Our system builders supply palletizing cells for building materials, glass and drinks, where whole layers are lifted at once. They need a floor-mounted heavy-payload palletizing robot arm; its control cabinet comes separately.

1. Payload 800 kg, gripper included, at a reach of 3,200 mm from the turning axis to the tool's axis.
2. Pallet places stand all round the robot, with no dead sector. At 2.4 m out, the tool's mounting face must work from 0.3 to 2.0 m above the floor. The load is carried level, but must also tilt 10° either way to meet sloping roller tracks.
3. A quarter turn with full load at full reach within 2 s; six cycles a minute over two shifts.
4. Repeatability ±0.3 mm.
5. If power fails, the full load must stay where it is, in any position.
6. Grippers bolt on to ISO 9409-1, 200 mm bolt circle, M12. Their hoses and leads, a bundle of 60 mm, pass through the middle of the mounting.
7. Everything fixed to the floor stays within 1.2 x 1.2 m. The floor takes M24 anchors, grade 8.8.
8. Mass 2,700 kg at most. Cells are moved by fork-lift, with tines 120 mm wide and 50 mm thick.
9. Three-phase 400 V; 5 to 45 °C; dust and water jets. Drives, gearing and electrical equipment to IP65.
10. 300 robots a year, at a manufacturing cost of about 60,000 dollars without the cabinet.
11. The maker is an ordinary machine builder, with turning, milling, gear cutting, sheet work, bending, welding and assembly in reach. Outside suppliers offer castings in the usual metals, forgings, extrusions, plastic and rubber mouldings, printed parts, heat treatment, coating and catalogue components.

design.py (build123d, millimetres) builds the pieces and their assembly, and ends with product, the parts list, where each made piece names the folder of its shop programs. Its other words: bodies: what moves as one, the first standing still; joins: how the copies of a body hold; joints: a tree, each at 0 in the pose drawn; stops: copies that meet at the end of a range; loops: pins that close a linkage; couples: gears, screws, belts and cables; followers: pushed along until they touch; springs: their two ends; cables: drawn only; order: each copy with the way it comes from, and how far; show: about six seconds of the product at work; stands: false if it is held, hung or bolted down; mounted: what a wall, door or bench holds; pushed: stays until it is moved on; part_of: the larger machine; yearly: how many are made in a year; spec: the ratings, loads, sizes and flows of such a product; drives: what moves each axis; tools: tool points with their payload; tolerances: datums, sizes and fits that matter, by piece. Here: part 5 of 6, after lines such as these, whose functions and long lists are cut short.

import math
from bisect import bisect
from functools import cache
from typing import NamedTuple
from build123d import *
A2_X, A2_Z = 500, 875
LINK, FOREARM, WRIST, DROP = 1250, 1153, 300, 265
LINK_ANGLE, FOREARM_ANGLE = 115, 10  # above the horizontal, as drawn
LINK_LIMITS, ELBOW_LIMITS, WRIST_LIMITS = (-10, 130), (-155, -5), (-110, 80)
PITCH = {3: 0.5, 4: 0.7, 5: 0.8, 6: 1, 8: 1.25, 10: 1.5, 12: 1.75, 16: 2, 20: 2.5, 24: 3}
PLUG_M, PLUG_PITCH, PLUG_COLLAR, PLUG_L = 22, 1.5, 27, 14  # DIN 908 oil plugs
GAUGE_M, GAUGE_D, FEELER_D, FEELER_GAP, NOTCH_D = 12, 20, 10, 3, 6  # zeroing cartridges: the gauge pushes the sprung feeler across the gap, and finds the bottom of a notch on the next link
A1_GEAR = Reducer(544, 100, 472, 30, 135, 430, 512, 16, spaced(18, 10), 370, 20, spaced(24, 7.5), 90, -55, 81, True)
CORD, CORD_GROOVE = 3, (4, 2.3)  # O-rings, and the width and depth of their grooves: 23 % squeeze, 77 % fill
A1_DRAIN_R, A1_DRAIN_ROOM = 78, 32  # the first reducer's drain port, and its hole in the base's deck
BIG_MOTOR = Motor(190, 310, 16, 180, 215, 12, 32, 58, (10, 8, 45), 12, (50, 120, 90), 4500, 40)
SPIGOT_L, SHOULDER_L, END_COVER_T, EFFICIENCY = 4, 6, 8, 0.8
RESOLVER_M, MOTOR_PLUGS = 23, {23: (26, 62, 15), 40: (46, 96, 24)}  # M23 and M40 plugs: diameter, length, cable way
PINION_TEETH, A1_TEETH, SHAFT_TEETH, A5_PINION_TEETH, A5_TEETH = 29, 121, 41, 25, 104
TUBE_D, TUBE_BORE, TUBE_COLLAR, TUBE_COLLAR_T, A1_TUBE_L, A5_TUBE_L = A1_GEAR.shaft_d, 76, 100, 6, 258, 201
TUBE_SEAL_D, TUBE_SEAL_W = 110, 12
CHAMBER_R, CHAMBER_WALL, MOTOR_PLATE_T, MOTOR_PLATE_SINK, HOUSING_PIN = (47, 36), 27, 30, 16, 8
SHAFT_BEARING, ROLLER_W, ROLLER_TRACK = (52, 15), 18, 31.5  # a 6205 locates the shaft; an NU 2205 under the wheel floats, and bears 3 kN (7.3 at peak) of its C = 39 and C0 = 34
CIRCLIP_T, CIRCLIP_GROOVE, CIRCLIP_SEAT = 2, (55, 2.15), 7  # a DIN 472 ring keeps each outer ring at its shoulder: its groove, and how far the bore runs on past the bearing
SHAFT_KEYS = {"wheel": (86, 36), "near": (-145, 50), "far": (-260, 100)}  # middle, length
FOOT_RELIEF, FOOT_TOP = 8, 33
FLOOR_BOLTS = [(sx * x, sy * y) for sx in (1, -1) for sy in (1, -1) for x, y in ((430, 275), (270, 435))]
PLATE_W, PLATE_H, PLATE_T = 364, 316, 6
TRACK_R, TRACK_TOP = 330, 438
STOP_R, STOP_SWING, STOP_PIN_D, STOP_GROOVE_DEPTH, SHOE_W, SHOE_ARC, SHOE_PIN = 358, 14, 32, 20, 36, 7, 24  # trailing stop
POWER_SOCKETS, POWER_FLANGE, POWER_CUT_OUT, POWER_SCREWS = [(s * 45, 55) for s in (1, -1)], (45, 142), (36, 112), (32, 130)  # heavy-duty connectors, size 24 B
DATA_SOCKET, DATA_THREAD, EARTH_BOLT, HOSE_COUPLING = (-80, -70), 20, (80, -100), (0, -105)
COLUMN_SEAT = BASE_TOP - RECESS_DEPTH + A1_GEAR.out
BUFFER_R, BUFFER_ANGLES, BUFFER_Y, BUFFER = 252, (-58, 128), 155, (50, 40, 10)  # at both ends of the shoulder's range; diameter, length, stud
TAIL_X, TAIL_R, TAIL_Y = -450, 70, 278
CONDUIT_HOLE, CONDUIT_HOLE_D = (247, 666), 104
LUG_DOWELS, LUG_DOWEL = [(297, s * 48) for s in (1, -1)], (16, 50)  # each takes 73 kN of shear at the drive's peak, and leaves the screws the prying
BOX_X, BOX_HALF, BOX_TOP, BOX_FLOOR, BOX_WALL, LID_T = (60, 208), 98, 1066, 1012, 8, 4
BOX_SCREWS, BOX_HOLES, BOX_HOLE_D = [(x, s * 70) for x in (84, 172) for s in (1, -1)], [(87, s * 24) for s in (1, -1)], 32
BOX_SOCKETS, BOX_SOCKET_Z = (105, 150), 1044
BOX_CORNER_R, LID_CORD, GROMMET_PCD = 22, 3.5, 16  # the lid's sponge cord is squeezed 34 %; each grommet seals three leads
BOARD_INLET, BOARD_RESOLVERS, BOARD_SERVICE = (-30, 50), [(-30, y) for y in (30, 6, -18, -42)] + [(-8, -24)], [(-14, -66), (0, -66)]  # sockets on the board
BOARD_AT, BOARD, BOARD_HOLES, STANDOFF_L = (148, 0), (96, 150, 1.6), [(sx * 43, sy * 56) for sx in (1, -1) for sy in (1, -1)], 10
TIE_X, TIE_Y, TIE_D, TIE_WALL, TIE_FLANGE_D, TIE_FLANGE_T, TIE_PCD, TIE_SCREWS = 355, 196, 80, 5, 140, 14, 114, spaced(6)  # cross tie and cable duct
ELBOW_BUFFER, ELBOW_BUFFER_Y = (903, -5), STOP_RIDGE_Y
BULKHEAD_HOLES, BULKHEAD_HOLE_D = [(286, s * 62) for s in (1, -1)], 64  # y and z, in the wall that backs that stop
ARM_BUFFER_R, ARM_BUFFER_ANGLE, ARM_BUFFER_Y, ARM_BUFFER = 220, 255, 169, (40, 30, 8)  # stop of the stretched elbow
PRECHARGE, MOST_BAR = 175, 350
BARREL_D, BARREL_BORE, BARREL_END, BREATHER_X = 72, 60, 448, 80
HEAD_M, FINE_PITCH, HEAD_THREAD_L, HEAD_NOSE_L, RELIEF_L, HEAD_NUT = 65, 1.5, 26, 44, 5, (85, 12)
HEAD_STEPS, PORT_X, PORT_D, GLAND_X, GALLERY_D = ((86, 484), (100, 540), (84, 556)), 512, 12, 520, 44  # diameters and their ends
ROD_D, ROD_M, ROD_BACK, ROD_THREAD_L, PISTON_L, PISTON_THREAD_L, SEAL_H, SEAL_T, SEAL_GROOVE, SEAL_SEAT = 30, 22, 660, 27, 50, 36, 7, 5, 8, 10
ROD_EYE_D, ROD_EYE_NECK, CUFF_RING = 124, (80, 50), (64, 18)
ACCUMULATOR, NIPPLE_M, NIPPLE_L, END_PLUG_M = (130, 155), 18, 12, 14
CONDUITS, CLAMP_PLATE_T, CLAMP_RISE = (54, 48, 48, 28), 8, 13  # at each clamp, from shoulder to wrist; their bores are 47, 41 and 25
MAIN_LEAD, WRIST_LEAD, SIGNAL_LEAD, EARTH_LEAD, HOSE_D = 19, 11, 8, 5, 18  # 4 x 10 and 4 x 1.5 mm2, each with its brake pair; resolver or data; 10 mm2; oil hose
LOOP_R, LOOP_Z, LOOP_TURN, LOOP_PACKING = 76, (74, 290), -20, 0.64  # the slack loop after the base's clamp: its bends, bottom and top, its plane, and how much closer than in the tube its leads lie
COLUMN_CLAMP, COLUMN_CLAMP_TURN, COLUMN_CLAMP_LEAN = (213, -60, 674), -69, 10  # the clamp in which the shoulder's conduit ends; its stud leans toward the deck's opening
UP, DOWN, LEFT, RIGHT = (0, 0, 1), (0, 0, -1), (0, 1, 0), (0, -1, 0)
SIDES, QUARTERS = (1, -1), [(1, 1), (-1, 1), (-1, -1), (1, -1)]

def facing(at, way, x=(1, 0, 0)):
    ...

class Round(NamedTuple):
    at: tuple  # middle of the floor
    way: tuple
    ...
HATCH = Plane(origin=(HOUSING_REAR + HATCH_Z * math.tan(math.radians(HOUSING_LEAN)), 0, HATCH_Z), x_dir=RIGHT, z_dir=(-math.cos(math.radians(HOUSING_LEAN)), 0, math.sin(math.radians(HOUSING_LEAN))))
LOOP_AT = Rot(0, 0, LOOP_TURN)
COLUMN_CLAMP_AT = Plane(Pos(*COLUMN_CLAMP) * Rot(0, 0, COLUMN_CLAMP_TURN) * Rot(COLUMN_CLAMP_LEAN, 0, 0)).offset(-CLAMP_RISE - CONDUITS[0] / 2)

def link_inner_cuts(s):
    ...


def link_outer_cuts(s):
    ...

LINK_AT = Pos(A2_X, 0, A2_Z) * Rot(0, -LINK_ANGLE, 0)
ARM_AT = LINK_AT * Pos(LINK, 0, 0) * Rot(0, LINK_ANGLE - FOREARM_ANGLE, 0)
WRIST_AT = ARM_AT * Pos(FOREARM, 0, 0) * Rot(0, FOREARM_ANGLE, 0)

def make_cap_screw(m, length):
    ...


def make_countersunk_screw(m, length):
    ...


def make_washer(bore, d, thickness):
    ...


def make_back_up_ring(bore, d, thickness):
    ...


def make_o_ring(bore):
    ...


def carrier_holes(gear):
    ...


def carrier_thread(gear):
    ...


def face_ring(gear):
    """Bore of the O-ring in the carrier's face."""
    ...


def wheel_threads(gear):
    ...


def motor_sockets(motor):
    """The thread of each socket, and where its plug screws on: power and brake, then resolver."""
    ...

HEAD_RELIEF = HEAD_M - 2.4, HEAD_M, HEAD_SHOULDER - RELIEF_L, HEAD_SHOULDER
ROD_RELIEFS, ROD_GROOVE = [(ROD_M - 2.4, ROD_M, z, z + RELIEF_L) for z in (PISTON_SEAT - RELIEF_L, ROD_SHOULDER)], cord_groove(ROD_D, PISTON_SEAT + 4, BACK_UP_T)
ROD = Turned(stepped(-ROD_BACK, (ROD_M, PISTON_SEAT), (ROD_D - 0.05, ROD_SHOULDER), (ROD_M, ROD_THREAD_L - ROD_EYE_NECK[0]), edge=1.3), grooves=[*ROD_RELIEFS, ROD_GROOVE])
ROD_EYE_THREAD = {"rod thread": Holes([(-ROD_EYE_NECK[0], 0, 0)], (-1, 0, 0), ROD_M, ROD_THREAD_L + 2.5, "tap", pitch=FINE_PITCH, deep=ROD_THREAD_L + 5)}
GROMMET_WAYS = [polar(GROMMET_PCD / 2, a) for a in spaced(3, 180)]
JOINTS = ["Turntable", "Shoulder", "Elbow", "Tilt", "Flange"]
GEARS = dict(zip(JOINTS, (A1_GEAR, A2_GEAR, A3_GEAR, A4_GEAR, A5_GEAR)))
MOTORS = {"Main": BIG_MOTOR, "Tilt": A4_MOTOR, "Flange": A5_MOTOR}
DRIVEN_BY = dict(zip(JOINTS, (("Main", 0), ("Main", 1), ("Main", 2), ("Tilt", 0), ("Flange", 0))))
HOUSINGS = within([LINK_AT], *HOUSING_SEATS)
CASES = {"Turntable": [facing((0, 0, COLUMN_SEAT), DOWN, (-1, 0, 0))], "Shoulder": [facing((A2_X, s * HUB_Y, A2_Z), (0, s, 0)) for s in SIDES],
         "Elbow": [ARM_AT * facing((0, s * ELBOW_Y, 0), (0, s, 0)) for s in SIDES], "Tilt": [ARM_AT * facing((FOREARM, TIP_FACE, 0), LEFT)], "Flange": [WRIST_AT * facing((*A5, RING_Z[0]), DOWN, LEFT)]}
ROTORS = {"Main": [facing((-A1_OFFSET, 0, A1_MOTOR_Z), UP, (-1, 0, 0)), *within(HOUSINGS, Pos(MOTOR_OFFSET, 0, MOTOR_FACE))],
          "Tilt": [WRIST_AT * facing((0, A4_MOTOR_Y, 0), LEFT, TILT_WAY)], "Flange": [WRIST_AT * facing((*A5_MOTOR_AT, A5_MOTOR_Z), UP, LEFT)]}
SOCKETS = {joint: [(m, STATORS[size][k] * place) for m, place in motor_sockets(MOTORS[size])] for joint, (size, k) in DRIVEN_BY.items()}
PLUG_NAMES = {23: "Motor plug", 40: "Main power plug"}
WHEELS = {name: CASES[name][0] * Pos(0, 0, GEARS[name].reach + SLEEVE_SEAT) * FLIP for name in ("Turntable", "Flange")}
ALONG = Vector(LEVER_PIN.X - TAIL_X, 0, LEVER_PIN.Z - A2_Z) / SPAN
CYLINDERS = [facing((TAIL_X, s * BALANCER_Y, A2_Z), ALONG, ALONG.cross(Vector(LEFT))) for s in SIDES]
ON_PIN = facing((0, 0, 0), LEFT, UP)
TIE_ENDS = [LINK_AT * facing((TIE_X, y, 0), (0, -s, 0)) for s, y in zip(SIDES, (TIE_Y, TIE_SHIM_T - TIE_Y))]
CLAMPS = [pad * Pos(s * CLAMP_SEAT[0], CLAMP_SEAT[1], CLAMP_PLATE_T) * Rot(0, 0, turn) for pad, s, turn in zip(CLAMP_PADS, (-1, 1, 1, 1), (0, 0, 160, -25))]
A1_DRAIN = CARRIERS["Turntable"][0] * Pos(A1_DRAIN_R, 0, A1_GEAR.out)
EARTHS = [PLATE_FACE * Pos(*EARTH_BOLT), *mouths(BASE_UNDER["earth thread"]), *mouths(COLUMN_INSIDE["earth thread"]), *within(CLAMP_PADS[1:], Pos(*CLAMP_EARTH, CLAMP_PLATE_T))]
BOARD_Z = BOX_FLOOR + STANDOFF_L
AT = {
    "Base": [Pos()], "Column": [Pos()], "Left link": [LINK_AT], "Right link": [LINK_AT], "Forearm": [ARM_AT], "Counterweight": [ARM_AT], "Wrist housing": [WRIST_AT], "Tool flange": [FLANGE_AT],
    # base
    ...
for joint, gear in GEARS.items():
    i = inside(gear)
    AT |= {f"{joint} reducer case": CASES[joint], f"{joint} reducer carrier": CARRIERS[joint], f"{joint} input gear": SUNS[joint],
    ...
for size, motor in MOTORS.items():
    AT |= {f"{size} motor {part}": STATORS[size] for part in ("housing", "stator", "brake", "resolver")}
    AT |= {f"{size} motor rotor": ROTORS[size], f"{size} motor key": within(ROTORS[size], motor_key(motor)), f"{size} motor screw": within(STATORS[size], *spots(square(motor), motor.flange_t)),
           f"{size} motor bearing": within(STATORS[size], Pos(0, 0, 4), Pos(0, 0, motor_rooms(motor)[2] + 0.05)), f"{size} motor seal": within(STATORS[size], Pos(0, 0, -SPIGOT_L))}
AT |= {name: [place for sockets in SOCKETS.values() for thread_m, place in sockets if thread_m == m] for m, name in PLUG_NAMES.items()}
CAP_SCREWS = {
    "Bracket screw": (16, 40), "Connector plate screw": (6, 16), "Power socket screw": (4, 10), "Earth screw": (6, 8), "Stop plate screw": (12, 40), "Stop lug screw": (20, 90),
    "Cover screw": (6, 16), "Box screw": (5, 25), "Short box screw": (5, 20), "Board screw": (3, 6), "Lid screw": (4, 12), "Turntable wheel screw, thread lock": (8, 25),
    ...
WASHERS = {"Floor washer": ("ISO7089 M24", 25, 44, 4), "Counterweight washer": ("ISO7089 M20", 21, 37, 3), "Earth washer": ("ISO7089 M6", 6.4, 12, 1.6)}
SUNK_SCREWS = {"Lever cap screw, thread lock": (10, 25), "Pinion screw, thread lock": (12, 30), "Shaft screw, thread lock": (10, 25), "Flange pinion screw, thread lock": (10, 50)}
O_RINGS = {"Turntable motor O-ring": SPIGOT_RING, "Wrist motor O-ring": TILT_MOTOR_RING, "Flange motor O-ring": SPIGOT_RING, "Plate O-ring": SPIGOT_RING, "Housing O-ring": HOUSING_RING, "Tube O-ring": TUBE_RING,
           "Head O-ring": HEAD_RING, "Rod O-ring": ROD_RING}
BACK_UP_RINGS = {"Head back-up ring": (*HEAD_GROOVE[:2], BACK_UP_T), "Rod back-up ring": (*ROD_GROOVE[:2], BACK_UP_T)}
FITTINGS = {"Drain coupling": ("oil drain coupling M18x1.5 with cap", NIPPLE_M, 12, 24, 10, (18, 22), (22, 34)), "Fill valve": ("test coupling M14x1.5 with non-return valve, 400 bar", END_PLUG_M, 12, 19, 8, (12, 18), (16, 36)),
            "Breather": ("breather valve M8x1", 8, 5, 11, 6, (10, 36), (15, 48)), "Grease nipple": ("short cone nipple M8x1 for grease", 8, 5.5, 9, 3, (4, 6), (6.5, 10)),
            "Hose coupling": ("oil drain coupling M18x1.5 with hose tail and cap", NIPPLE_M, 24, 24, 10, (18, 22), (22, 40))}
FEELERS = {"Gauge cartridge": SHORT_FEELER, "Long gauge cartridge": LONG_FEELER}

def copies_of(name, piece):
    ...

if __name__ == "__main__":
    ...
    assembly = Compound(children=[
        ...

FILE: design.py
        *copies_of("Tube O-ring", make_o_ring(O_RINGS["Tube O-ring"])),  # Tube O-ring
        *copies_of("Head O-ring", make_o_ring(O_RINGS["Head O-ring"])),  # Head O-ring
        *copies_of("Rod O-ring", make_o_ring(O_RINGS["Rod O-ring"])),  # Rod O-ring
        *copies_of("Head back-up ring", make_back_up_ring(*BACK_UP_RINGS["Head back-up ring"])),  # Head back-up ring
        *copies_of("Rod back-up ring", make_back_up_ring(*BACK_UP_RINGS["Rod back-up ring"])),  # Rod back-up ring
        *copies_of("Lever cap screw, thread lock", make_countersunk_screw(*SUNK_SCREWS["Lever cap screw, thread lock"])),  # Lever cap screw, thread lock
        *copies_of("Pinion screw, thread lock", make_countersunk_screw(*SUNK_SCREWS["Pinion screw, thread lock"])),  # Pinion screw, thread lock
        *copies_of("Shaft screw, thread lock", make_countersunk_screw(*SUNK_SCREWS["Shaft screw, thread lock"])),  # Shaft screw, thread lock
        *copies_of("Flange pinion screw, thread lock", make_countersunk_screw(*SUNK_SCREWS["Flange pinion screw, thread lock"])),  # Flange pinion screw, thread lock
        *copies_of("Floor washer", make_washer(*WASHERS["Floor washer"][1:])),  # Floor washer
        *copies_of("Counterweight washer", make_washer(*WASHERS["Counterweight washer"][1:])),  # Counterweight washer
        *copies_of("Earth washer", make_washer(*WASHERS["Earth washer"][1:])),  # Earth washer
        *copies_of("Bracket screw", make_cap_screw(*CAP_SCREWS["Bracket screw"])),  # Bracket screw
        *copies_of("Connector plate screw", make_cap_screw(*CAP_SCREWS["Connector plate screw"])),  # Connector plate screw
        *copies_of("Power socket screw", make_cap_screw(*CAP_SCREWS["Power socket screw"])),  # Power socket screw
        *copies_of("Earth screw", make_cap_screw(*CAP_SCREWS["Earth screw"])),  # Earth screw
        *copies_of("Stop plate screw", make_cap_screw(*CAP_SCREWS["Stop plate screw"])),  # Stop plate screw
        *copies_of("Stop lug screw", make_cap_screw(*CAP_SCREWS["Stop lug screw"])),  # Stop lug screw
        *copies_of("Cover screw", make_cap_screw(*CAP_SCREWS["Cover screw"])),  # Cover screw
        *copies_of("Box screw", make_cap_screw(*CAP_SCREWS["Box screw"])),  # Box screw
        *copies_of("Short box screw", make_cap_screw(*CAP_SCREWS["Short box screw"])),  # Short box screw
        *copies_of("Board screw", make_cap_screw(*CAP_SCREWS["Board screw"])),  # Board screw
        *copies_of("Lid screw", make_cap_screw(*CAP_SCREWS["Lid screw"])),  # Lid screw
        *copies_of("Turntable wheel screw, thread lock", make_cap_screw(*CAP_SCREWS["Turntable wheel screw, thread lock"])),  # Turntable wheel screw, thread lock
        *copies_of("Flange wheel screw, thread lock", make_cap_screw(*CAP_SCREWS["Flange wheel screw, thread lock"])),  # Flange wheel screw, thread lock
        *copies_of("Gear housing screw", make_cap_screw(*CAP_SCREWS["Gear housing screw"])),  # Gear housing screw
        *copies_of("Motor plate screw", make_cap_screw(*CAP_SCREWS["Motor plate screw"])),  # Motor plate screw
        *copies_of("Tie screw", make_cap_screw(*CAP_SCREWS["Tie screw"])),  # Tie screw
        *copies_of("Counterweight screw", make_cap_screw(*CAP_SCREWS["Counterweight screw"])),  # Counterweight screw
        *copies_of("Clamp plate screw, thread lock", make_cap_screw(*CAP_SCREWS["Clamp plate screw, thread lock"])),  # Clamp plate screw, thread lock
        *copies_of("Tail cap screw, thread lock", make_cap_screw(*CAP_SCREWS["Tail cap screw, thread lock"])),  # Tail cap screw, thread lock
        *copies_of("Main motor screw", make_cap_screw(*CAP_SCREWS["Main motor screw"])),  # Main motor screw
        *copies_of("Tilt motor screw", make_cap_screw(*CAP_SCREWS["Tilt motor screw"])),  # Tilt motor screw
        *copies_of("Flange motor screw", make_cap_screw(*CAP_SCREWS["Flange motor screw"])),  # Flange motor screw
        *copies_of("Turntable case screw", make_cap_screw(*CAP_SCREWS["Turntable case screw"])),  # Turntable case screw
        *copies_of("Shoulder case screw", make_cap_screw(*CAP_SCREWS["Shoulder case screw"])),  # Shoulder case screw
        *copies_of("Elbow case screw", make_cap_screw(*CAP_SCREWS["Elbow case screw"])),  # Elbow case screw
        *copies_of("Tilt case screw", make_cap_screw(*CAP_SCREWS["Tilt case screw"])),  # Tilt case screw
        *copies_of("Flange case screw", make_cap_screw(*CAP_SCREWS["Flange case screw"])),  # Flange case screw
        *copies_of("Turntable carrier screw", make_cap_screw(*CAP_SCREWS["Turntable carrier screw"])),  # Turntable carrier screw
        *copies_of("Shoulder carrier screw", make_cap_screw(*CAP_SCREWS["Shoulder carrier screw"])),  # Shoulder carrier screw
        *copies_of("Elbow carrier screw", make_cap_screw(*CAP_SCREWS["Elbow carrier screw"])),  # Elbow carrier screw
        *copies_of("Tilt carrier screw", make_cap_screw(*CAP_SCREWS["Tilt carrier screw"])),  # Tilt carrier screw
        *copies_of("Flange carrier screw", make_cap_screw(*CAP_SCREWS["Flange carrier screw"])),  # Flange carrier screw
    ])


# ================================================================ the product
ORANGE, BLACK, DARK, BRIGHT = "#f0681c paint", "#2a2a2c paint", "blackened steel", "bright steel"
IRON, ALUMINIUM, S355, C45, ALLOY, GEAR_STEEL = "ductile iron", "aluminium A356", "structural steel S355", "steel C45", "alloy steel 42CrMo4", "case-hardening steel 16MnCr5"
MADE = {
    (IRON, BLACK): ["Base", "Gear housing"], (IRON, ORANGE): ["Column", "Left link", "Right link"], (ALUMINIUM, ORANGE): ["Forearm", "Wrist housing"], ("cast steel", BLACK): ["Counterweight"],
    (S355, BLACK): ["Fork bracket", "Connector plate", "Stop plate", "Motor plate", "Tail eye", "Barrel", "Cylinder head", "Upper manifold", "Lower manifold"],
    (S355, ORANGE): ["Column cover", "Tie tube", "Tie flange"], (ALLOY, ORANGE): ["Stop lug"], (S355, "zinc steel"): ["Clamp plate", "Pressure plate"], (S355, DARK): ["Lever cap", "Tail cap", "Cuff ring"],
    (C45, BRIGHT): ["Turntable tube", "Wrist tube", "Bearing spacer", "Lever spacer"], (C45, DARK): ["Rod eye", "Stop shoe"], (IRON, "cast iron"): ["Piston"],
    (ALLOY, BRIGHT): ["Through shaft", "Tail pin", "Lever pin"], (ALLOY, DARK): ["Tool flange", "Stop pin", "Elbow stop pin", "Pinion washer", "End washer"], (ALLOY, "chrome"): ["Piston rod"],
    (GEAR_STEEL, BRIGHT): ["Motor pinion", "Flange pinion", "Shaft wheel", "Turntable wheel", "Flange wheel"],
    ("aluminium 6061-T6", "#3c3c3e paint"): ["Converter box", "Box lid"], ("FR4", "green"): ["Converter board"], (S355, BRIGHT): ["Tie shim"], (C45, "zinc steel"): ["Notch pin"],
}


def thread(male, d, start, end, pitch=0):
    """start, end: points, or heights on the z axis."""
    ends = [[round(v, 3) for v in ((0, 0, p) if isinstance(p, (int, float)) else p)] for p in (start, end)]
    return {"male": male, "d": d, "pitch": pitch or PITCH[d], "from": ends[0], "to": ends[1]}


def bought(name, material, finish, *threads, **words):
    return {"bought": name, "material": material, "finish": finish, **({"threads": list(threads)} if threads else {}), **words}


pieces = {name: {"folder": name.lower().replace(" ", "_"), "material": material, "finish": finish} for (material, finish), names in MADE.items() for name in names}
# Piston and rod eye are screwed home with thread lock, against the rod's flats. The head is turned until its manifolds stand upright, and its nut locks it there.
pieces["Barrel"]["threads"] = [thread(False, HEAD_M, BARREL_END, BARREL_END - HEAD_THREAD_L, FINE_PITCH)]
pieces["Cylinder head"]["threads"] = [thread(True, HEAD_M, BARREL_END - HEAD_THREAD_L, HEAD_RELIEF[2], FINE_PITCH)]
pieces["Piston rod"]["threads"] = [thread(True, ROD_M, -ROD_BACK, ROD_RELIEFS[0][2], FINE_PITCH), thread(True, ROD_M, ROD.outside[-1][1], ROD_RELIEFS[1][3], FINE_PITCH)]
pieces["Piston"]["threads"] = [thread(False, ROD_M, 0, PISTON_THREAD_L, FINE_PITCH)]
pieces["Rod eye"]["threads"] = [thread(False, ROD_M, (-ROD_EYE_NECK[0], 0, 0), (ROD_EYE_THREAD["rod thread"].depth - ROD_EYE_NECK[0], 0, 0), FINE_PITCH)]
pieces |= {name: {"bought": f"ISO4762 M{m}x{length}", "finish": DARK} for name, (m, length) in CAP_SCREWS.items()}
pieces |= {name: {"bought": f"ISO10642 M{m}x{length}", "finish": DARK} for name, (m, length) in SUNK_SCREWS.items()}
pieces |= {name: {"bought": f"ORING {bore}x{CORD}"} for name, bore in O_RINGS.items()}
pieces |= {name: bought("back-up ring {:g} x {:g} x {:g}, PTFE, scarf-cut, 400 bar".format(*size), "PTFE", "white plastic", flexible=True) for name, size in BACK_UP_RINGS.items()}
pieces |= {name: bought(size[0], "mild steel S235", DARK if name == "Counterweight washer" else "zinc steel") for name, size in WASHERS.items()}
pieces |= {name: bought(size[0], "free-cutting steel 11SMnPb30", "zinc steel", thread(True, size[1], 0, -size[2], 1 if size[1] == 8 else 1.5)) for name, size in FITTINGS.items()}
pieces |= {name: bought(f"zeroing gauge cartridge M12 with cap and sprung feeler, {length} long", "free-cutting steel 11SMnPb30", "zinc steel", thread(True, GAUGE_M, 0, -12)) for name, length in FEELERS.items()}
pieces |= {name: bought(f"conduit clamp for {d} mm, stud M8", "PA6", "black plastic", thread(True, 8, 0, -CLAMP_PLATE_T)) for name, d in zip(("Shoulder conduit clamp", "Conduit clamp", "Wrist conduit clamp"), sorted(set(CONDUITS))[::-1])}
pieces |= {name: bought(f"stop buffer {d} x {length}, cellular polyurethane, stud M{m}", "TPU", finish, thread(True, m, 0, -2 * m))
           for name, (d, length, m), finish in (("Buffer", BUFFER, "#e8e6e0 plastic"), ("Elbow buffer", ARM_BUFFER, "black plastic"))}
pieces |= {f"{name.capitalize()} key": bought(f"parallel key DIN6885 A 8 x 7 x {length}, steel C45", C45, BRIGHT) for name, (_, length) in SHAFT_KEYS.items()}
pieces |= {f"{name} bearing circlip": bought(f"internal circlip DIN472 {SHAFT_BEARING[0]} x {CIRCLIP_T}", "spring steel", DARK, flexible=True) for name in ("Shaft", "Roller")}
for part in ("inner", "outer"):
    pieces[f"Shaft bearing {part} ring"] = {"bought": "BEARING 6205"}
    pieces[f"Roller bearing {part} ring"] = bought("cylindrical roller bearing NU 2205, 25 x 52 x 18", "bearing steel 100Cr6", BRIGHT)
    pieces[f"Eye bearing {part} ring"] = bought("sealed double-row cylindrical roller bearing NNF 5010, 50 x 80 x 40", "bearing steel 100Cr6", BRIGHT)
for joint, gear in GEARS.items():
    unit = f"{'hollow ' * gear.hollow}cycloidal reducer {gear.flange_d}, ratio {gear.ratio}, with main bearings"
    holes = [thread(False, gear.carrier_m, (*p, gear.out), (*p, gear.out - carrier_thread(gear))) for p in carrier_holes(gear)]
    holes += [thread(False, PLUG_M, (A1_DRAIN_R, 0, gear.out), (A1_DRAIN_R, 0, gear.out - PLUG_L - 3), PLUG_PITCH)] * (gear is A1_GEAR)
    sleeve = [thread(False, 8, p, (*p[:2], p[2] + 16)) for p in wheel_threads(gear)] if gear.hollow else []
    pieces |= {f"{joint} reducer case": bought(unit, ALLOY, {"Turntable": ORANGE, "Flange": "#9a9a9c steel"}.get(joint, "#5c5c5e steel")), f"{joint} reducer carrier": bought(unit, IRON, DARK, *holes),
               f"{joint} input gear": bought(unit, GEAR_STEEL, BRIGHT, *sleeve), f"{joint} output seal": bought(unit, "rubber FKM", "black rubber"),
               **{f"{joint} {part}": bought(unit, "bearing steel 100Cr6", BRIGHT) for part in ("main bearing", "cycloid disc", "crank")},
               f"{joint} case O-ring": {"bought": f"ORING {gear.pilot_d + 4}x{CORD}"}, **({} if gear.hollow else {f"{joint} carrier O-ring": {"bought": f"ORING {face_ring(gear)}x{CORD}"}})}
for size, motor in MOTORS.items():
    unit = f"AC servo motor {motor.frame}, 400 V, {motor.torque[0]} N m at stall, {motor.rpm} rpm at most, with shaft seal, resolver and 24 V spring brake {motor.torque[2]} N m"
    sockets = [thread(True, m, tuple(s.position), tuple((s * Pos(0, 0, 10)).position), 1) for m, s in motor_sockets(motor)]
    pieces |= {f"{size} motor housing": bought(unit, "aluminium A380", BLACK, *sockets), f"{size} motor stator": bought(unit, "electrical steel M270-35A", "copper"),
               f"{size} motor rotor": bought(unit, C45, BRIGHT, thread(False, motor.end_m, -motor.shaft_l, 2.4 * motor.end_m - motor.shaft_l)),
               **{f"{size} motor {part}": bought(unit, C45, finish) for part, finish in (("bearing", BRIGHT), ("brake", "zinc steel"), ("resolver", "copper"))},
               f"{size} motor seal": bought(unit, "rubber FKM", "black rubber"), f"{size} motor key": bought("parallel key DIN6885 A {} x {} x {}, steel C45".format(*motor.key), C45, BRIGHT)}
pieces |= {
    # The floor bolts hold in the cell's foundation, and are drawn as far as the floor only
    "Floor bolt": bought("hexagon anchor bolt M24, grade 8.8; its end in the foundation is left off", "bolt steel 23MnB4", "zinc steel", thread(True, 24, -FOOT_TOP - 2, -5), hosted=True),
    "Grommet": bought("slit cable grommet for a 32 mm hole and three leads of 8", "rubber EPDM", "black rubber"), "Housing dowel": {"bought": f"ISO2338 {HOUSING_PIN}x24"},
    "Chamber O-ring": bought("O-ring 135 x 3, NBR, laid in an oval", "rubber NBR", "black rubber"), "Lid seal": bought(f"EPDM sponge cord {LID_CORD}, joined to a ring of 610", "foam", "black rubber"),
    "Box sealing ring": bought("sealing ring DIN7603 A 5 x 9 x 1, aluminium", "aluminium 1050-H14", "aluminium"), "Guide bush": bought("wrapped composite bush 30 x 34 x 20", "phosphor bronze", "bronze"),
    "Tube seal": bought(f"rotary shaft seal {TUBE_D} x {TUBE_SEAL_D} x {TUBE_SEAL_W}, type A, fkm", "rubber FKM", "black rubber"),
    "Rod seal": bought("hydraulic rod seal 30 x 40 x 7, polyurethane u-cup, 400 bar", "TPU", "blue"), "Piston seal": bought("hydraulic piston seal 50 x 60 x 7, polyurethane u-cup, 400 bar", "TPU", "blue"),
    "Sealing ring": bought("sealing ring DIN7603 A 22 x 27 x 1.5, aluminium", "aluminium 1050-H14", "aluminium"),
    "Oil plug": bought("screw plug DIN908 M22x1.5, steel, hexagon socket 10, magnetic", "mild steel S235", "zinc steel", thread(True, PLUG_M, 0, -PLUG_L, PLUG_PITCH)),
    "Taper plug": bought("taper screw plug DIN906 M22x1.5, steel, hexagon socket 10, magnetic, with thread sealant", "mild steel S235", DARK, thread(True, PLUG_M, 0, -10, PLUG_PITCH)),
    "Hose nipple": bought("hose nipple M22x1.5 with sealing edge, for a 13 mm oil hose", "free-cutting steel 11SMnPb30", "zinc steel", thread(True, PLUG_M, 0, -PLUG_L, PLUG_PITCH)),
    "Head nut": bought("slotted lock nut M65x1.5, 85 x 12", C45, DARK, thread(False, HEAD_M, 0, HEAD_NUT[1], FINE_PITCH)),
    "Stop lug dowel": bought("hardened dowel pin ISO8734 {} m6 x {}".format(*LUG_DOWEL), "bearing steel 100Cr6", BRIGHT),
    "Manifold plug": bought(f"bursting-disc plug M14x1.5 with sealing edge, steel, hexagon socket 6, {MOST_BAR} bar", "mild steel S235", DARK, thread(True, END_PLUG_M, 0, -12, 1.5)),
    "Nipple": bought("double nipple M18x1.5 with sealing edges, 400 bar", "free-cutting steel 11SMnPb30", "zinc steel", thread(True, NIPPLE_M, 0, -10, 1.5), thread(True, NIPPLE_M, NIPPLE_L, NIPPLE_L + 12, 1.5)),
    "Accumulator": bought(f"hydraulic diaphragm accumulator, 1.3 l, {MOST_BAR} bar, charged with nitrogen to {PRECHARGE} bar", ALLOY, BLACK, thread(False, NIPPLE_M, 0, 14, 1.5)),
    "Bellows": bought("vented rod bellows 84 / 64, 115 to 420 long", "rubber NBR", "black rubber"),
    "Large band": bought("hose clip 80-100, band 9", "stainless steel 304", "stainless steel"), "Small band": bought("hose clip 60-80, band 9", "stainless steel 304", "stainless steel"),
    "Stop sleeve": bought("polyurethane buffer sleeve 50 x 32 x 42", "TPU", "black plastic"), "Elbow stop sleeve": bought("polyurethane buffer sleeve 80 x 54 x 66", "TPU", "black plastic"),
    "Motor plug": bought("circular cable plug M23, keyed, 630 V, 30 A", "zinc", "nickel", thread(False, RESOLVER_M, 0, 10, 1)),
    "Main power plug": bought("circular cable plug M40, keyed, 630 V, 75 A", "zinc", "nickel", thread(False, BIG_MOTOR.power_m, 0, 10, 1)),
    "Power socket": bought("heavy-duty connector 24 B, coded bulkhead housing with motor inserts, 690 V, 100 A", "aluminium A380", "#77797c paint", grams=480),
    "Data socket": bought("circular connector M23, 12 pins, panel, 60 V, 7 A", "zinc", "nickel", thread(True, DATA_THREAD, 0, -12, 1.5)),
    "Data socket nut": bought("lock nut M20x1.5", "brass C360", "nickel", thread(False, DATA_THREAD, 0, 3, 1.5)),
    "Box socket": bought("service socket M12, 8 poles, with M16 thread, 30 V, 2 A", "brass C360", "black plastic", thread(True, 16, 0, -12, 1.5)),
    "Standoff": bought("hexagon standoff M3 x 10, male and female", "brass C360", "nickel", thread(True, 3, 0, -6), thread(False, 3, STANDOFF_L, STANDOFF_L - 7)),
}


def every(*names):
    return [f"{name}-{k + 1}" for name in names for k in range(len(AT[name]))]


def share(k, parts, *names):
    """Of each name's copies, the k-th of so many equal parts."""
    return [copy for name in names for copy in every(name)[len(AT[name]) * k // parts:len(AT[name]) * (k + 1) // parts]]


def some(name, *numbers):
    return [f"{name}-{n}" for n in numbers]


def xyz(v):
    return [round(c, 4) for c in v]


def case_side(joint):
    return [f"{joint} {part}" for part in ("reducer case", "main bearing", "output seal")]


def carrier_side(joint):
    return [f"{joint} {part}" for part in ("reducer carrier", "cycloid disc", "crank")]


def with_case(joint):
    return every(*case_side(joint), f"{joint} case O-ring", f"{joint} case screw")


def with_carrier(joint):
    return every(*carrier_side(joint), f"{joint} carrier screw", *[f"{joint} carrier O-ring"] * (not GEARS[joint].hollow))


def of_motor(joint, *parts):
    size, k = DRIVEN_BY[joint]
    return share(k, len(ROTORS[size]), *(f"{size} motor {part}" for part in parts))


def plugs(joint):
    return [f"{PLUG_NAMES[m]}-{AT[PLUG_NAMES[m]].index(place) + 1}" for m, place in SOCKETS[joint]]


STANDING = ("housing", "stator", "bearing", "seal", "brake", "resolver")


def with_stator(joint):
    return of_motor(joint, *STANDING, "screw") + plugs(joint)


def with_pinion(k):
    return share(k, 3, "Motor pinion", "Pinion washer", "Pinion screw, thread lock")


def oil(*numbers):
    return some("Sealing ring", *numbers) + some("Oil plug", *numbers)


def earth_screw(number):
    return some("Earth washer", number) + some("Earth screw", number)


def with_clamp(k):
    return share(k, 4, "Clamp plate", "Clamp plate screw, thread lock") + (earth_screw(k + 3) if k else []) + [["Shoulder conduit clamp-1", *some("Conduit clamp", 1, 2), "Wrist conduit clamp-1"][k]]


HANDS = ["left", "right"]
BOX_PIECES = ["Converter box", "Box sealing ring", "Box screw", "Short box screw", "Grommet", "Box socket", "Standoff", "Converter board", "Board screw", "Lid seal", "Box lid", "Lid screw"]
bodies = {
    "base": ["Base-1"],
    "trailing stop": every("Stop shoe", "Stop pin", "Stop sleeve"),
    "column": [*every("Column", "Stop lug", "Stop lug screw", "Stop lug dowel", "Drain coupling", "Column cover", "Cover screw", *BOX_PIECES, "Tail pin", "Tail cap", "Tail cap screw, thread lock", "Buffer", "Turntable motor O-ring"),
               *with_case("Turntable"), *with_stator("Turntable"), *with_case("Shoulder"), *oil(1, 2), *earth_screw(3), "Shoulder conduit clamp-2", "Gauge cartridge-1", "Long gauge cartridge-1", "Tube seal-1", *some("Eye bearing inner ring", 1, 2)],
    "links": [*every("Left link", "Right link", "Tie tube", "Tie flange", "Tie shim", "Tie screw", "Gear housing", "Gear housing screw", "Housing dowel", "Motor plate", "Motor plate screw", "Shaft bearing outer ring", "Roller bearing outer ring",
                     "Shaft bearing circlip", "Roller bearing circlip", "Housing O-ring", "Chamber O-ring", "Plate O-ring", "Lever pin", "Lever spacer", "Lever cap", "Lever cap screw, thread lock", "Elbow stop pin", "Elbow stop sleeve"),
              *with_carrier("Shoulder"), *with_carrier("Elbow"), *with_stator("Shoulder"), *with_stator("Elbow"), *with_clamp(0), *with_clamp(1), "Long gauge cartridge-2", *some("Eye bearing inner ring", 3, 4)],
    "forearm": [*every("Forearm", "Counterweight", "Counterweight washer", "Counterweight screw", "Taper plug", "Elbow buffer"), *with_case("Elbow"), *with_case("Tilt"), *oil(3, 4, 5), *with_clamp(2), "Long gauge cartridge-3"],
    "wrist": [*every("Wrist housing", "Wrist motor O-ring", "Flange motor O-ring", "Pressure plate", "Notch pin"), *with_carrier("Tilt"), *with_case("Flange"), *with_stator("Tilt"), *with_stator("Flange"), *oil(6, 7, 8), *with_clamp(3), "Gauge cartridge-2", "Tube seal-2"],
    "flange": [*every("Tool flange", "Wrist tube"), "Tube O-ring-2", *with_carrier("Flange")],
    "turntable sun": every("Turntable input gear", "Turntable wheel", "Turntable wheel screw, thread lock"),
    "flange sun": every("Flange input gear", "Flange wheel", "Flange wheel screw, thread lock"),
    "tilt rotor": [*of_motor("Tilt", "rotor", "key"), "Tilt input gear-1"],
    "flange rotor": [*of_motor("Flange", "rotor", "key"), *every("Flange pinion", "Flange pinion screw, thread lock"), "End washer-3"],
    **{f"{joint.lower()} rotor": of_motor(joint, "rotor", "key") + with_pinion(k) for k, joint in enumerate(JOINTS[:3])},
    **{f"{joint.lower()} sun": [*every(f"{joint} input gear"), f"End washer-{k + 1}", *share(k, 2, "Through shaft", "Shaft wheel", "Bearing spacer", "Shaft bearing inner ring", "Roller bearing inner ring", "Wheel key", "Near key", "Far key", "Shaft screw, thread lock")]
       for k, joint in enumerate(JOINTS[1:3])},
    **{f"{hand} cylinder": [f"Eye bearing outer ring-{k + 1}", *share(k, 2, "Tail eye", "Grease nipple", "Barrel", "Breather", "Cylinder head", "Head nut", "Rod seal", "Upper manifold", "Lower manifold", "Fill valve", "Manifold plug",
                                                                      "Head O-ring", "Head back-up ring", "Guide bush", "Nipple", "Accumulator", "Bellows", "Large band")] for k, hand in enumerate(HANDS)},
    **{f"{hand} rod": [f"Eye bearing outer ring-{k + 3}", *share(k, 2, "Piston rod", "Rod O-ring", "Rod back-up ring", "Piston", "Piston seal", "Cuff ring", "Rod eye", "Small band")] for k, hand in enumerate(HANDS)},
}

joins = [["Turntable tube-1", "Turntable reducer carrier-1", "press"], ["Wrist tube-1", "Flange reducer carrier-1", "press"], ["Tube seal-1", "Column-1", "press"], ["Tube seal-2", "Wrist housing-1", "press"],
         *([grommet, "Converter box-1", "press"] for grommet in every("Grommet")), *([dowel, "Column-1", "press"] for dowel in every("Stop lug dowel")), ["Notch pin-1", "Wrist housing-1", "press"],
         ["Stop sleeve-1", "Stop pin-1", "press"], ["Stop pin-1", "Stop shoe-1", "press"],
         ["Elbow stop sleeve-1", "Elbow stop pin-1", "press"], ["Elbow stop pin-1", "Left link-1", "press"], *([flange, "Tie tube-1", "weld"] for flange in every("Tie flange"))]
for k in range(2):
    pair = lambda a, b, how: [[copy, f"{b}-{k + 1}", how] for copy in share(k, 2, a)]
    joins += [*pair("Barrel", "Tail eye", "weld"), *pair("Upper manifold", "Cylinder head", "weld"), *pair("Lower manifold", "Cylinder head", "weld"), *pair("Large band", "Bellows", "clamp"),
              *pair("Bellows", "Cylinder head", "press"),  # each cuff is clamped to its seat by its band, the small one on the rod's cuff ring
              *pair("Piston seal", "Piston", "press"),
              *pair("Rod seal", "Cylinder head", "press"), *pair("Guide bush", "Cylinder head", "press"),
              *pair("Shaft bearing outer ring", "Gear housing", "press"), *pair("Roller bearing outer ring", "Gear housing", "press"), *pair("Housing dowel", "Gear housing", "press"), [f"Tail pin-{k + 1}", "Column-1", "press"],
              [f"Eye bearing outer ring-{k + 1}", f"Tail eye-{k + 1}", "press"], [f"Eye bearing outer ring-{k + 3}", f"Rod eye-{k + 1}", "press"]]


def hinge(name, on, moves, frame, **words):
    return {"name": name, "type": "hinge", "on": on, "moves": moves, "at": xyz(frame.position), "axis": xyz(Plane(frame).z_dir), **words}


ACROSS, ELBOW_ANGLE = facing((0, 0, 0), LEFT), FOREARM_ANGLE - LINK_ANGLE
CARRIED_BY = dict(zip(JOINTS, ("column", "links", "links", "wrist", "wrist")))
AXES = dict(zip(JOINTS, ("A1", "A2", "A3", "A4", "A5")))
joints = [
    hinge("A1", "base", "column", Pos(0, 0, COLUMN_SEAT), range=[-185, 185]),
    hinge("A2", "column", "links", LINK_AT * ACROSS, range=[LINK_ANGLE - a for a in LINK_LIMITS[::-1]]),
    hinge("A3", "links", "forearm", ARM_AT * ACROSS, range=[ELBOW_ANGLE - a for a in ELBOW_LIMITS[::-1]]),
    hinge("A4", "forearm", "wrist", WRIST_AT * ACROSS, range=[a - FOREARM_ANGLE for a in WRIST_LIMITS]),
    hinge("A5", "wrist", "flange", CASES["Flange"][0], range=[-350, 350]),
    hinge("trailing stop", "base", "trailing stop", Pos(0, 0, TRACK_TOP), range=[-STOP_SWING, STOP_SWING]),
    *(hinge(f"{joint.lower()} rotor", CARRIED_BY[joint], f"{joint.lower()} rotor", ROTORS[size][k]) for joint, (size, k) in DRIVEN_BY.items()),
    *(hinge(f"{joint.lower()} sun", CARRIED_BY[joint], f"{joint.lower()} sun", frame) for joint, frame in (("Turntable", WHEELS["Turntable"]), ("Shoulder", HOUSINGS[0]), ("Elbow", HOUSINGS[1]), ("Flange", WHEELS["Flange"]))),
    *(hinge(f"{hand} cylinder", "column", f"{hand} cylinder", frame * ON_PIN) for hand, frame in zip(HANDS, CYLINDERS)),
    *({"name": f"{hand} rod", "type": "slide", "on": f"{hand} cylinder", "moves": f"{hand} rod", "at": xyz((frame * Pos(0, 0, GLAND_X)).position), "axis": xyz(ALONG)} for hand, frame in zip(HANDS, CYLINDERS)),
]
STAGES = {"Turntable": ("Motor pinion-1", "Turntable wheel-1", A1_TEETH / PINION_TEETH), "Shoulder": ("Motor pinion-2", "Shaft wheel-1", SHAFT_TEETH / PINION_TEETH),
          "Elbow": ("Motor pinion-3", "Shaft wheel-2", SHAFT_TEETH / PINION_TEETH), "Flange": ("Flange pinion-1", "Flange wheel-1", A5_TEETH / A5_PINION_TEETH)}
couples, drives = [], []
for joint, gear in GEARS.items():
    name, motor = joint.lower(), MOTORS[DRIVEN_BY[joint][0]]
    couples.append({"follows": f"{name} sun" if joint in STAGES else f"{name} rotor", "drive": AXES[joint], "ratio": -gear.ratio, "between": [f"{joint} input gear-1", f"{joint} reducer {'carrier' if gear.hollow else 'case'}-1"], "unit": True})
    if joint in STAGES:
        couples.append({"follows": f"{name} rotor", "drive": f"{name} sun", "ratio": -STAGES[joint][2], "between": list(STAGES[joint][:2])})
    ratio = gear.ratio * (STAGES[joint][2] if joint in STAGES else 1)
    drives.append({"joint": AXES[joint], "by": of_motor(joint, "stator", "rotor"), "rated": round(motor.torque[0] * ratio * EFFICIENCY, -1), "peak": round(motor.torque[1] * ratio * EFFICIENCY, -1),
                   "speed": round(motor.rpm * 6 / ratio), "brake": True})


# ---------------------------------------------------------------- order of assembly
def put(copies, way=None, travel=150, **words):
    """Unless a way is given, the copies come from the side that the first one's z points to."""
    name, number = copies[0].rsplit("-", 1) if way is None else (None, 0)
    return {"put": copies, "from": xyz(way if way is not None else Plane(AT[name][int(number) - 1]).z_dir), "travel": travel, **words}


def in_turn(*lots, travel=60):
    return [put(copies, travel=travel) for copies in lots]


def singly(copies):
    return in_turn(*([copy] for copy in copies), travel=30)


def group(name, first, *steps):
    return {"group": name, "steps": [{"put": first}, *steps]}


def reducer(joint, k=0):
    return share(k, len(CASES[joint]), *case_side(joint), *carrier_side(joint), f"{joint} input gear")


def fit_reducer(joint, k=0):
    o_ring, screws = (share(k, len(CASES[joint]), f"{joint} case {part}") for part in ("O-ring", "screw"))
    rest = [] if GEARS[joint].hollow else [put(share(k, len(CASES[joint]), f"{joint} carrier O-ring"), travel=20)]
    return [put(o_ring, travel=20), put([f"@{joint} reducer"] if GEARS[joint].hollow else reducer(joint, k), Plane(CASES[joint][k]).z_dir, 220), put(screws, travel=GEARS[joint].flange_t + 40), *rest]


def hollow_reducer(joint, tube, plug=()):
    out = Plane(CASES[joint][0]).z_dir
    sealed = group(f"{joint} tube", [tube], put([f"Tube O-ring-{1 + (joint == 'Flange')}"], travel=280))
    return group(f"{joint} reducer", reducer(joint), *singly(plug), sealed, put([f"@{joint} tube"], out, 280), *in_turn(every(f"{joint} wheel"), every(f"{joint} wheel screw, thread lock"), travel=110))


def fit_motor(joint, o_ring, pinion=()):
    frame = ROTORS[DRIVEN_BY[joint][0]][DRIVEN_BY[joint][1]]
    return [group(f"{joint} motor", of_motor(joint, *STANDING, "rotor"), put(of_motor(joint, "key"), travel=20), *in_turn(*([copy] for copy in pinion), travel=90), put(plugs(joint), travel=20)),
            put([o_ring], travel=20), put([f"@{joint} motor"], Plane(frame).z_dir, 520), put(of_motor(joint, "screw"), travel=40)]


def fit_stage(k, joint):
    mine = lambda *names: share(k, 2, *names)
    bearing = lambda name: mine(f"{name} bearing inner ring", f"{name} bearing outer ring")
    return [group(f"{joint} stage", mine("Through shaft"), *in_turn(bearing("Shaft"), mine("Bearing spacer"), mine("Gear housing"), bearing("Roller"), mine("Roller bearing circlip"), travel=130),
                  put(mine("Shaft bearing circlip"), RIGHT, 330), put(mine("Near key", "Far key"), travel=20), put(mine("Wheel key"), travel=8),
                  *in_turn(mine("Shaft wheel"), [f"End washer-{k + 1}"], mine("Shaft screw, thread lock"), mine("Housing dowel")), put(mine("Housing O-ring"), travel=330)),
            put([f"@{joint} stage"], LEFT, 560), *in_turn(*map(mine, ("Gear housing screw", "Chamber O-ring", "Motor plate", "Motor plate screw"))), *fit_motor(joint, f"Plate O-ring-{k + 1}", with_pinion(k + 1))]


def fit_counterbalance(k, hand):
    mine, out = lambda *names: share(k, 2, *names), (0, SIDES[k], 0)
    bearing = lambda n: [f"Eye bearing {part} ring-{k + n}" for part in ("inner", "outer")]
    return [group(f"{hand} head", mine("Cylinder head"), *in_turn(mine("Upper manifold"), mine("Lower manifold"), mine("Fill valve"), mine("Manifold plug")), put(mine("Rod seal"), -ALONG, 140),
                  put(mine("Guide bush"), ALONG, 30), put(mine("Head nut"), -ALONG, 70), put(mine("Head back-up ring"), -ALONG, 20), put(mine("Head O-ring"), -ALONG, 20)),
            group(f"{hand} piston", mine("Piston rod"), put(mine("Rod O-ring"), -ALONG, 50), put(mine("Rod back-up ring"), -ALONG, 50), put(mine("Piston"), -ALONG, 60), put(mine("Piston seal"), -ALONG, 30)),
            group(f"{hand} rod eye", mine("Rod eye"), put(bearing(3), travel=50)),
            group(f"{hand} cylinder", mine("Tail eye"), *in_turn(mine("Barrel"), bearing(1), mine("Grease nipple"), mine("Breather")), put([f"@{hand} piston"], ALONG, 350), put([f"@{hand} head"], ALONG, 330),
                  *in_turn(mine("Large band"), mine("Bellows"), mine("Small band"), mine("Cuff ring"), travel=200), put([f"@{hand} rod eye"], ALONG, 40)),
            *in_turn(mine("Tail pin"), mine("Lever spacer"), travel=130), put([f"@{hand} cylinder"], out, 200, turn={"at": [TAIL_X, 0, A2_Z], "axis": list(LEFT), "angle": 11}),
            *in_turn(mine("Lever pin"), mine("Lever cap"), mine("Lever cap screw, thread lock"), mine("Tail cap"), mine("Tail cap screw, thread lock"), travel=180), *singly(mine("Nipple", "Accumulator"))]


def fit_tie_screws(k):
    """They come in from both sides of the tube."""
    end, screws = Plane(TIE_ENDS[k]), share(k, 2, "Tie screw")
    return [{"put": lot, "path": [xyz(end.z_dir * 40), xyz(end.y_dir * 260 * s)]} for lot, s in ((screws[:3], 1), (screws[3:], -1))]


def fit_clamp(k):
    plate, first, second, *rest = with_clamp(k)
    return [put([plate], RIGHT), put([first, second]), *(put([copy]) for copy in rest)]


order = [
    {"put": ["Base-1"]},
    *singly([*earth_screw(2), "Conduit clamp-3"]), *in_turn(every("Fork bracket"), every("Bracket screw"), travel=50),
    *in_turn(every("Stop shoe"), every("Stop pin"), every("Stop sleeve"), every("Stop plate"), every("Stop plate screw"), travel=90),
    hollow_reducer("Turntable", "Turntable tube-1", every("Hose nipple")),
    group("column", ["Column-1"], *fit_reducer("Turntable"), put(every("Stop lug dowel"), travel=40), put(["Stop lug-1"], DOWN), put(every("Stop lug screw")), put(["Tube seal-1"], travel=450),
          *singly([*oil(1, 2), *earth_screw(3), "Drain coupling-1", *every("Buffer")]), put(["Gauge cartridge-1"], travel=60), put(["Long gauge cartridge-1"]),
          {"put": ["Shoulder conduit clamp-2"], "path": [xyz(COLUMN_CLAMP_AT.z_dir * 30), [-120, 0, 450]]}),
    put(["@column"], UP, 300), put(every("Turntable carrier screw"), travel=80),  # from below, while the base stands on its trestle
    *fit_motor("Turntable", "Turntable motor O-ring-1", with_pinion(0)),
    group("connectors", ["Connector plate-1"], *in_turn(*map(every, ("Power socket", "Power socket screw", "Data socket", "Data socket nut", "Hose coupling"))), *singly(earth_screw(1))),
    put(["@connectors"], HATCH.z_dir), put(every("Connector plate screw")),  # the harness is drawn through the tube with it, before the cover goes on
    *in_turn(*map(every, ("Column cover", "Cover screw", *BOX_PIECES)), travel=70),
    *fit_reducer("Shoulder", 0), *fit_reducer("Shoulder", 1),
    put(["Left link-1"], LEFT), put(share(0, 2, "Shoulder carrier screw")), put(["Long gauge cartridge-2"]),
    group("elbow stop", ["Elbow stop pin-1"], put(["Elbow stop sleeve-1"], LEFT, 120)), put(["@elbow stop"], RIGHT, 80),
    group("tie", ["Tie tube-1"], put(["Tie flange-1"], LEFT), put(["Tie flange-2"], RIGHT)), put(["@tie"], RIGHT), *fit_tie_screws(0),
    group("forearm", ["Forearm-1"], *fit_reducer("Elbow", 0), *fit_reducer("Elbow", 1), *fit_reducer("Tilt"), *singly([*oil(3, 4, 5), *every("Taper plug", "Elbow buffer")]),
          put(["Long gauge cartridge-3"]), *fit_clamp(2)),
    put(["@forearm"], RIGHT, 400), put(share(0, 2, "Elbow carrier screw")),
    # The right reducers are still free. Each one's input gear is turned, through its carrier's open bore, until the carrier's threads stand as the left one's; the far key takes the nearest keyway.
    # The right link is then screwed on in the play of its holes, so that neither pair of reducers is wound up.
    *fit_stage(0, "Shoulder"), *fit_stage(1, "Elbow"),
    put(["Tie shim-1"], RIGHT), put(["Right link-1"], RIGHT), put(share(1, 2, "Shoulder carrier screw", "Elbow carrier screw")), *fit_tie_screws(1), *fit_clamp(0), *fit_clamp(1),
    put(["Counterweight-1"], RIGHT, 400), *in_turn(every("Counterweight washer"), every("Counterweight screw"), travel=90),
    hollow_reducer("Flange", "Wrist tube-1"),
    group("wrist", ["Wrist housing-1"], *fit_reducer("Flange"), put(["Tube seal-2"]), put(["Tool flange-1"], DOWN), put(every("Flange carrier screw")),
          *fit_motor("Flange", "Flange motor O-ring-1", ["Flange pinion-1", "End washer-3", "Flange pinion screw, thread lock-1"]), *singly([*oil(6, 7, 8), "Notch pin-1"]),
          put(["Gauge cartridge-2"]), *fit_clamp(3)),
    put(["@wrist"], LEFT, 300), put(every("Pressure plate")), put(every("Tilt carrier screw")), *fit_motor("Tilt", "Wrist motor O-ring-1"),
    *fit_counterbalance(0, "left"), *fit_counterbalance(1, "right"),  # they are filled with oil last, through their valves
    *({"put": [copy], "path": [[0, 0, 80], [*at, 0]]} for name in ("Floor washer", "Floor bolt") for copy, at in zip(every(name), FLOOR_BOLTS)),  # on site
]


def reach_to(turn, shoulder, elbow, flange, seconds):
    """A move that keeps the flange level."""
    return {"move": {"A1": turn, "A2": shoulder, "A3": elbow, "A4": -shoulder - elbow, "A5": flange}, "seconds": seconds}


# ---------------------------------------------------------------- harness
# The drives, the contactors and the stop circuit are in the cabinet. Through the two power sockets (100 A contacts) come, for each motor, three phases from its inverter at 400 V, earth, and 24 V, 1.5 A
# for its brake; a stop cuts both, and the brakes close. A1 to A3: 31 A at stall and 75 A at peak, on 10 mm2 (40 A in conduit) and M40 plugs. A4: 11 and 30 A, A5: 7 and 21 A, on 1.5 mm2 and M23 plugs.
# The data socket brings 24 V, 0.5 A and the serial link to the converter board, which feeds and reads the five resolvers and the windings' temperature sensors, each on a lead of its own.
# The leads of A2 to A5 run together in the shoulder's conduit; those of A2 and A3 cross to the left link in the tie. An earth lead of 10 mm2 joins the earth screws of connector plate, base, column,
# links, forearm and wrist. The first axis' oil is drained, and pumped in by measure, through a hose from the connector plate. The leads inside the conduits and their ring lugs are left undrawn
FRAMES = {"base": Pos(), "column": Pos(), "links": LINK_AT, "forearm": ARM_AT, "wrist": WRIST_AT}
FORWARD, BACK = (1, 0, 0), (-1, 0, 0)


def via(body, point, way, frame=None):
    plane = Plane((FRAMES[body] if frame is None else frame) * Plane(origin=point, z_dir=way).location)
    return [body, [round(c, 1) for c in plane.origin], xyz(plane.z_dir)]


def into_plug(joint, k):
    """k: 0 for power and brake, 1 for the resolver."""
    m, plug = SOCKETS[joint][k]
    return [via(CARRIED_BY[joint], (0, 0, MOTOR_PLUGS[m][1] + run), DOWN, plug) for run in (8, -12)]


def through_clamp(k, way=FORWARD, aside=(0, 0)):
    return via(["links", "links", "forearm", "wrist"][k], (0, aside[0], CLAMP_RISE + CONDUITS[k] / 2 + aside[1]), way, CLAMPS[k])


def up_the_tube(socket, x, y):
    """Through the base's clamp, and round the loop that shares the first axis' twist."""
    u, v, (bottom, top) = LOOP_PACKING * x, LOOP_PACKING * y, LOOP_Z
    loop = [((-3 * LOOP_R, v, top - u), FORWARD), *(((-2 * LOOP_R - u, v, z), DOWN) for z in (top - LOOP_R, bottom + LOOP_R)), ((-LOOP_R, v, bottom - u), FORWARD), ((u, v, bottom + LOOP_R), UP)]
    return [via("base", (*socket, PLATE_T - 20), DOWN, HATCH.location), *(via("base", point, way, LOOP_AT) for point, way in loop), via("base", (x, y, 340), UP), via("column", (x, y, 645), UP)]


def in_conduit(end, name):
    """Where a lead enters (0) or leaves (1) the shoulder's conduit, or enters the elbow's (2)."""
    body, frame = CONDUIT_ENDS[end]
    return via(body, (*BUNDLE.get(name, (0, 0)), 0), UP, frame)


def through_tie(name, x, z):
    return [in_conduit(1, name), via("links", (TIE_X + x, -190, z), LEFT), via("links", (TIE_X + x, 195, z), LEFT)]


def into_box(k):
    (x, y), (u, w) = BOX_HOLES[k // 3], GROMMET_WAYS[k % 3]
    return [via("column", (x + u, y + w, z), UP) for z in (BOX_FLOOR - 33, BOX_FLOOR + 10)]


def onto_board(start, socket):
    """The cores that are stripped in the box, as far as their plug."""
    return lead(3, start, via("column", (BOARD_AT[0] + socket[0], BOARD_AT[1] + socket[1], BOARD_Z + 6), DOWN))


def backward(points):
    return [[body, point, [-c for c in way]] for body, point, way in points[::-1]]


def lead(d, *points, finish="black rubber"):
    return {"d": d, "finish": finish, "through": list(points)}


def to_earth(k, way=DOWN):
    """The end of a lead at an earth screw; it comes down on the head, or lies flat beside it."""
    return via(["base", "base", "column", "links", "forearm", "wrist"][k], (0, 0, 8) if way == DOWN else tuple(Vector(0, 0, 4.5) - Vector(way) * 6), way, EARTHS[k])


def earth(*points):
    return lead(EARTH_LEAD, *points, finish="yellow rubber")


CONDUIT_ENDS = [("column", Pos(*COLUMN_CLAMP) * Rot(0, 0, COLUMN_CLAMP_TURN) * facing((0, 0, 0), FORWARD, LEFT)),
                ("links", LINK_AT * facing((225, -296, 0), FORWARD, UP)), ("links", LINK_AT * facing((450, -310, 0), FORWARD, UP))]
BUNDLE = {"A2 power": (10, 0), "A3 power": (-10, 0), "A4 power": (0, 12), "A5 power": (0, -12), "A2 resolver": (12, -15), "A3 resolver": (-12, -15), "A4 resolver": (12, 15), "A5 resolver": (-12, 15),
          "earth": (0, 20.5)}  # side by side in the shoulder's conduit
POWER_WAYS = {"A2": (0, -25, 9, 15), "A3": (1, -25, 9, -15), "A4": (0, 25, 27, 0), "A5": (1, 25, -13, 24)}  # socket, height in it, and place in the turntable's tube
cables = [
    lead(MAIN_LEAD, *up_the_tube((POWER_SOCKETS[0][0], POWER_SOCKETS[0][1]), -17, 0), *into_plug("Turntable", 0)),
    *(lead(MAIN_LEAD if axis < "A4" else WRIST_LEAD, *up_the_tube((POWER_SOCKETS[k][0], POWER_SOCKETS[k][1] + rise), x, y), via("column", (106 + x, 22 + y, 746 - x), (1, -0.05, -0.1)), in_conduit(0, f"{axis} power"))
      for axis, (k, rise, x, y) in POWER_WAYS.items()),
    lead(SIGNAL_LEAD, *up_the_tube(DATA_SOCKET, -14, -25), via("column", (40, -20, 830), (0.35, 0.1, 1)), *into_box(0)),
    lead(SIGNAL_LEAD, *backward(into_box(1)), via("column", (40, 20, 745), (-0.9, 0, -0.4)), *into_plug("Turntable", 1)),
    *(lead(SIGNAL_LEAD, *backward(into_box(k)), via("column", (150 + 9 * k, 10, 800), (0.5, 0, -0.85)), in_conduit(0, f"A{k} resolver")) for k in range(2, 6)),
    lead(HOSE_D, via("base", (0, 0, 24), UP, A1_DRAIN), via("base", (-150, 0, 120), (-0.7, 0, -0.7)), via("base", (*HOSE_COUPLING, -12), UP, HATCH.location)),
    lead(CONDUITS[0], in_conduit(0, "conduit"), via("column", (CONDUIT_HOLE[0] + 2, -173, CONDUIT_HOLE[1] - 6), (0.42, -0.9, -0.03)), via("column", (380, -292, 697), (0.75, -0.35, 0.56)), through_clamp(0), in_conduit(1, "conduit")),
    *(lead(d, in_conduit(1, f"{axis} {kind}"), in_conduit(2, f"{axis} {kind}")) for axis in ("A4", "A5") for kind, d in (("power", WRIST_LEAD), ("resolver", SIGNAL_LEAD))),
    lead(CONDUITS[1], in_conduit(2, "conduit"), via("links", (600, -320, 0), FORWARD), via("links", (1040, -268, 0), FORWARD), through_clamp(1), via("links", (LINK + 70, -289, -100), (0.4, 0.1, -0.9)), through_clamp(2)),
    lead(CONDUITS[3], through_clamp(2), via("forearm", (420, -165, 52), (0.65, 0.75, -0.05)), via("forearm", (560, -95, 62), (1, 0, 0.05)), via("forearm", (800, -128, 62), (1, -0.2, 0)),
         via("forearm", (945, -166, 40), (1, -0.12, -0.08)), via("forearm", (1110, -232, 22), (1, -0.28, -0.1)), through_clamp(3)),
    *(lead(d, *through_tie(f"A2 {kind}", -13, z), via("links", (225, 292, z), BACK), via("links", (135, 312, z), (-0.85, 0.52, 0)), *into_plug("Shoulder", k))
      for k, (kind, d, z) in enumerate((("power", MAIN_LEAD, 11), ("resolver", SIGNAL_LEAD, -14)))),
    *(lead(d, *through_tie(f"A3 {kind}", 13, z), via("links", (480, 300, z), FORWARD), via("links", (ELBOW_BUFFER[0], BULKHEAD_HOLES[0][0], BULKHEAD_HOLES[0][1] + z), (1, -0.1, -0.1)), via("links", (1050, 258, z + 6), (1, 0, -0.05)),
           via("links", (x, 318, z + 44), (0.35, 0.8, 0.5)), *into_plug("Elbow", k)) for k, (kind, d, x, z) in enumerate((("power", MAIN_LEAD, 1150, 11), ("resolver", SIGNAL_LEAD, 1135, -14)))),
    *(lead(d, through_clamp(3, aside=(y, -5)), via("wrist", (271 + y, -119, -54), (-0.2, 0.97, 0.13)), via("wrist", (200 + y, 30, -22), (-0.1, 1, 0.1)), via("wrist", (222 + y, 202, -9), (0.55, 0.83, -0.05)), *into_plug("Flange", k))
      for k, (d, y) in enumerate(((WRIST_LEAD, -6), (SIGNAL_LEAD, 5)))),
    *(lead(d, through_clamp(3, aside=(y, 6)), via("wrist", (274 + y, -118, -41), (-0.27, 0.93, 0.23)), via("wrist", (190 + y, 40, 4), (-0.15, 1, 0.1)), via("wrist", (190 + y, 250, -20), (0.05, 1, -0.05)), *into_plug("Tilt", k))
      for k, (d, y) in enumerate(((WRIST_LEAD, -6), (SIGNAL_LEAD, 5)))),
    earth(via("base", (*EARTH_BOLT, -1), DOWN, HATCH.location), via("base", (-250, -70, 150), (0.9, 0, 0.4)), to_earth(1)),
    earth(*backward([to_earth(1)]), via("base", (-75, -15, 250), (0.8, 0.6, 0)), via("base", (20, -27, 340), UP), via("column", (20, -27, 645), UP), via("column", (32, -50, 690), (0.5, -0.87, 0)), to_earth(2)),
    earth(*backward([to_earth(2)]), via("column", (120, -50, 720), FORWARD), in_conduit(0, "earth")),
    earth(in_conduit(1, "earth"), in_conduit(2, "conduit")),
    earth(via("links", (LINK - 140, -268, -4), (1, 0, -0.3)), to_earth(3, FORWARD)),
    earth(via("forearm", (560, -95, 78), BACK), via("forearm", (440, -160, 72), (-0.7, -0.7, 0)), via("forearm", (378, -186, 122), (-0.7, 0, 0.7)), to_earth(4, FORWARD)),
    earth(through_clamp(3, aside=(0, 10)), via("wrist", (261, -237, -89), (-0.55, -0.07, -0.83)), to_earth(5)),
    onto_board(into_box(0)[1], BOARD_INLET), *(onto_board(into_box(k + 1)[1], socket) for k, socket in enumerate(BOARD_RESOLVERS)),
    *(onto_board(via("column", (x, 12 - BOX_HALF, BOX_SOCKET_Z), LEFT), socket) for x, socket in zip(BOX_SOCKETS, BOARD_SERVICE)),
]


def seat(cut, share=0.5, **words):
    return {"at": xyz(Vector(cut.at) + Vector(cut.way) * cut.height * share), "d": cut.d, "size": "H7", **words}


def in_jig(*patterns):
    """Threads that are drilled through one jig's bushes, and so hold their places."""
    return [{"at": xyz(Vector(p) - Vector(holes.way) * holes.d / 2), "d": holes.d, "position": 0.3} for holes in patterns for p in holes.at]


def on_floor(cut):
    """A point on the face that a round cut leaves."""
    return xyz(Vector(cut.at) + Vector(0, 0, cut.d / 2 - 14))


def held_to_h7(*groups, more=(), **words):
    """Seats up to 100 are fine-bored. The boring head goes no further, so larger ones get a compensated finish pass and are gauged"""
    seats = [seat(cut) for group in groups for cut in group.values() if isinstance(cut, Round) and cut.fit and cut.height > 2]
    return {"general": "ISO 2768-mK", "features": [s for s in seats if all(s["at"] != m["at"] for m in more)] + list(more), **words}


def paired(first, second, band=0.15, more=()):
    """Two seats, each a face and a pilot, that carry the twin links: the first is the datum of the second."""
    return {"datums": [on_floor(first[0]), seat(first[1])["at"]], "more": [{"at": on_floor(second[0]), "place": band / 2}, seat(second[1], position=band), *more]}


def link_tolerances(s):
    """Each link's centre distance is measured, and a robot gets a left and a right one that agree within 0.04, the play of their pilots."""
    inner, outer = link_inner_cuts(s), link_outer_cuts(s)
    pin_seats = [seat(outer["pin seat"]), *(seat(outer["collar seat"], share) for share in (0.01, 0.9))]  # in both cheeks of the lever
    return held_to_h7(inner, **paired(*([inner[end + " carrier seat"]] * 2 for end in ("foot", "head")), band=0.2, more=pin_seats))


def turned_fits(size, *fits):
    """fits: diameter, and a height on it."""
    return {"general": "ISO 2768-mK", "features": [{"at": [0, 0, z], "d": d, "size": size} for d, z in fits]}
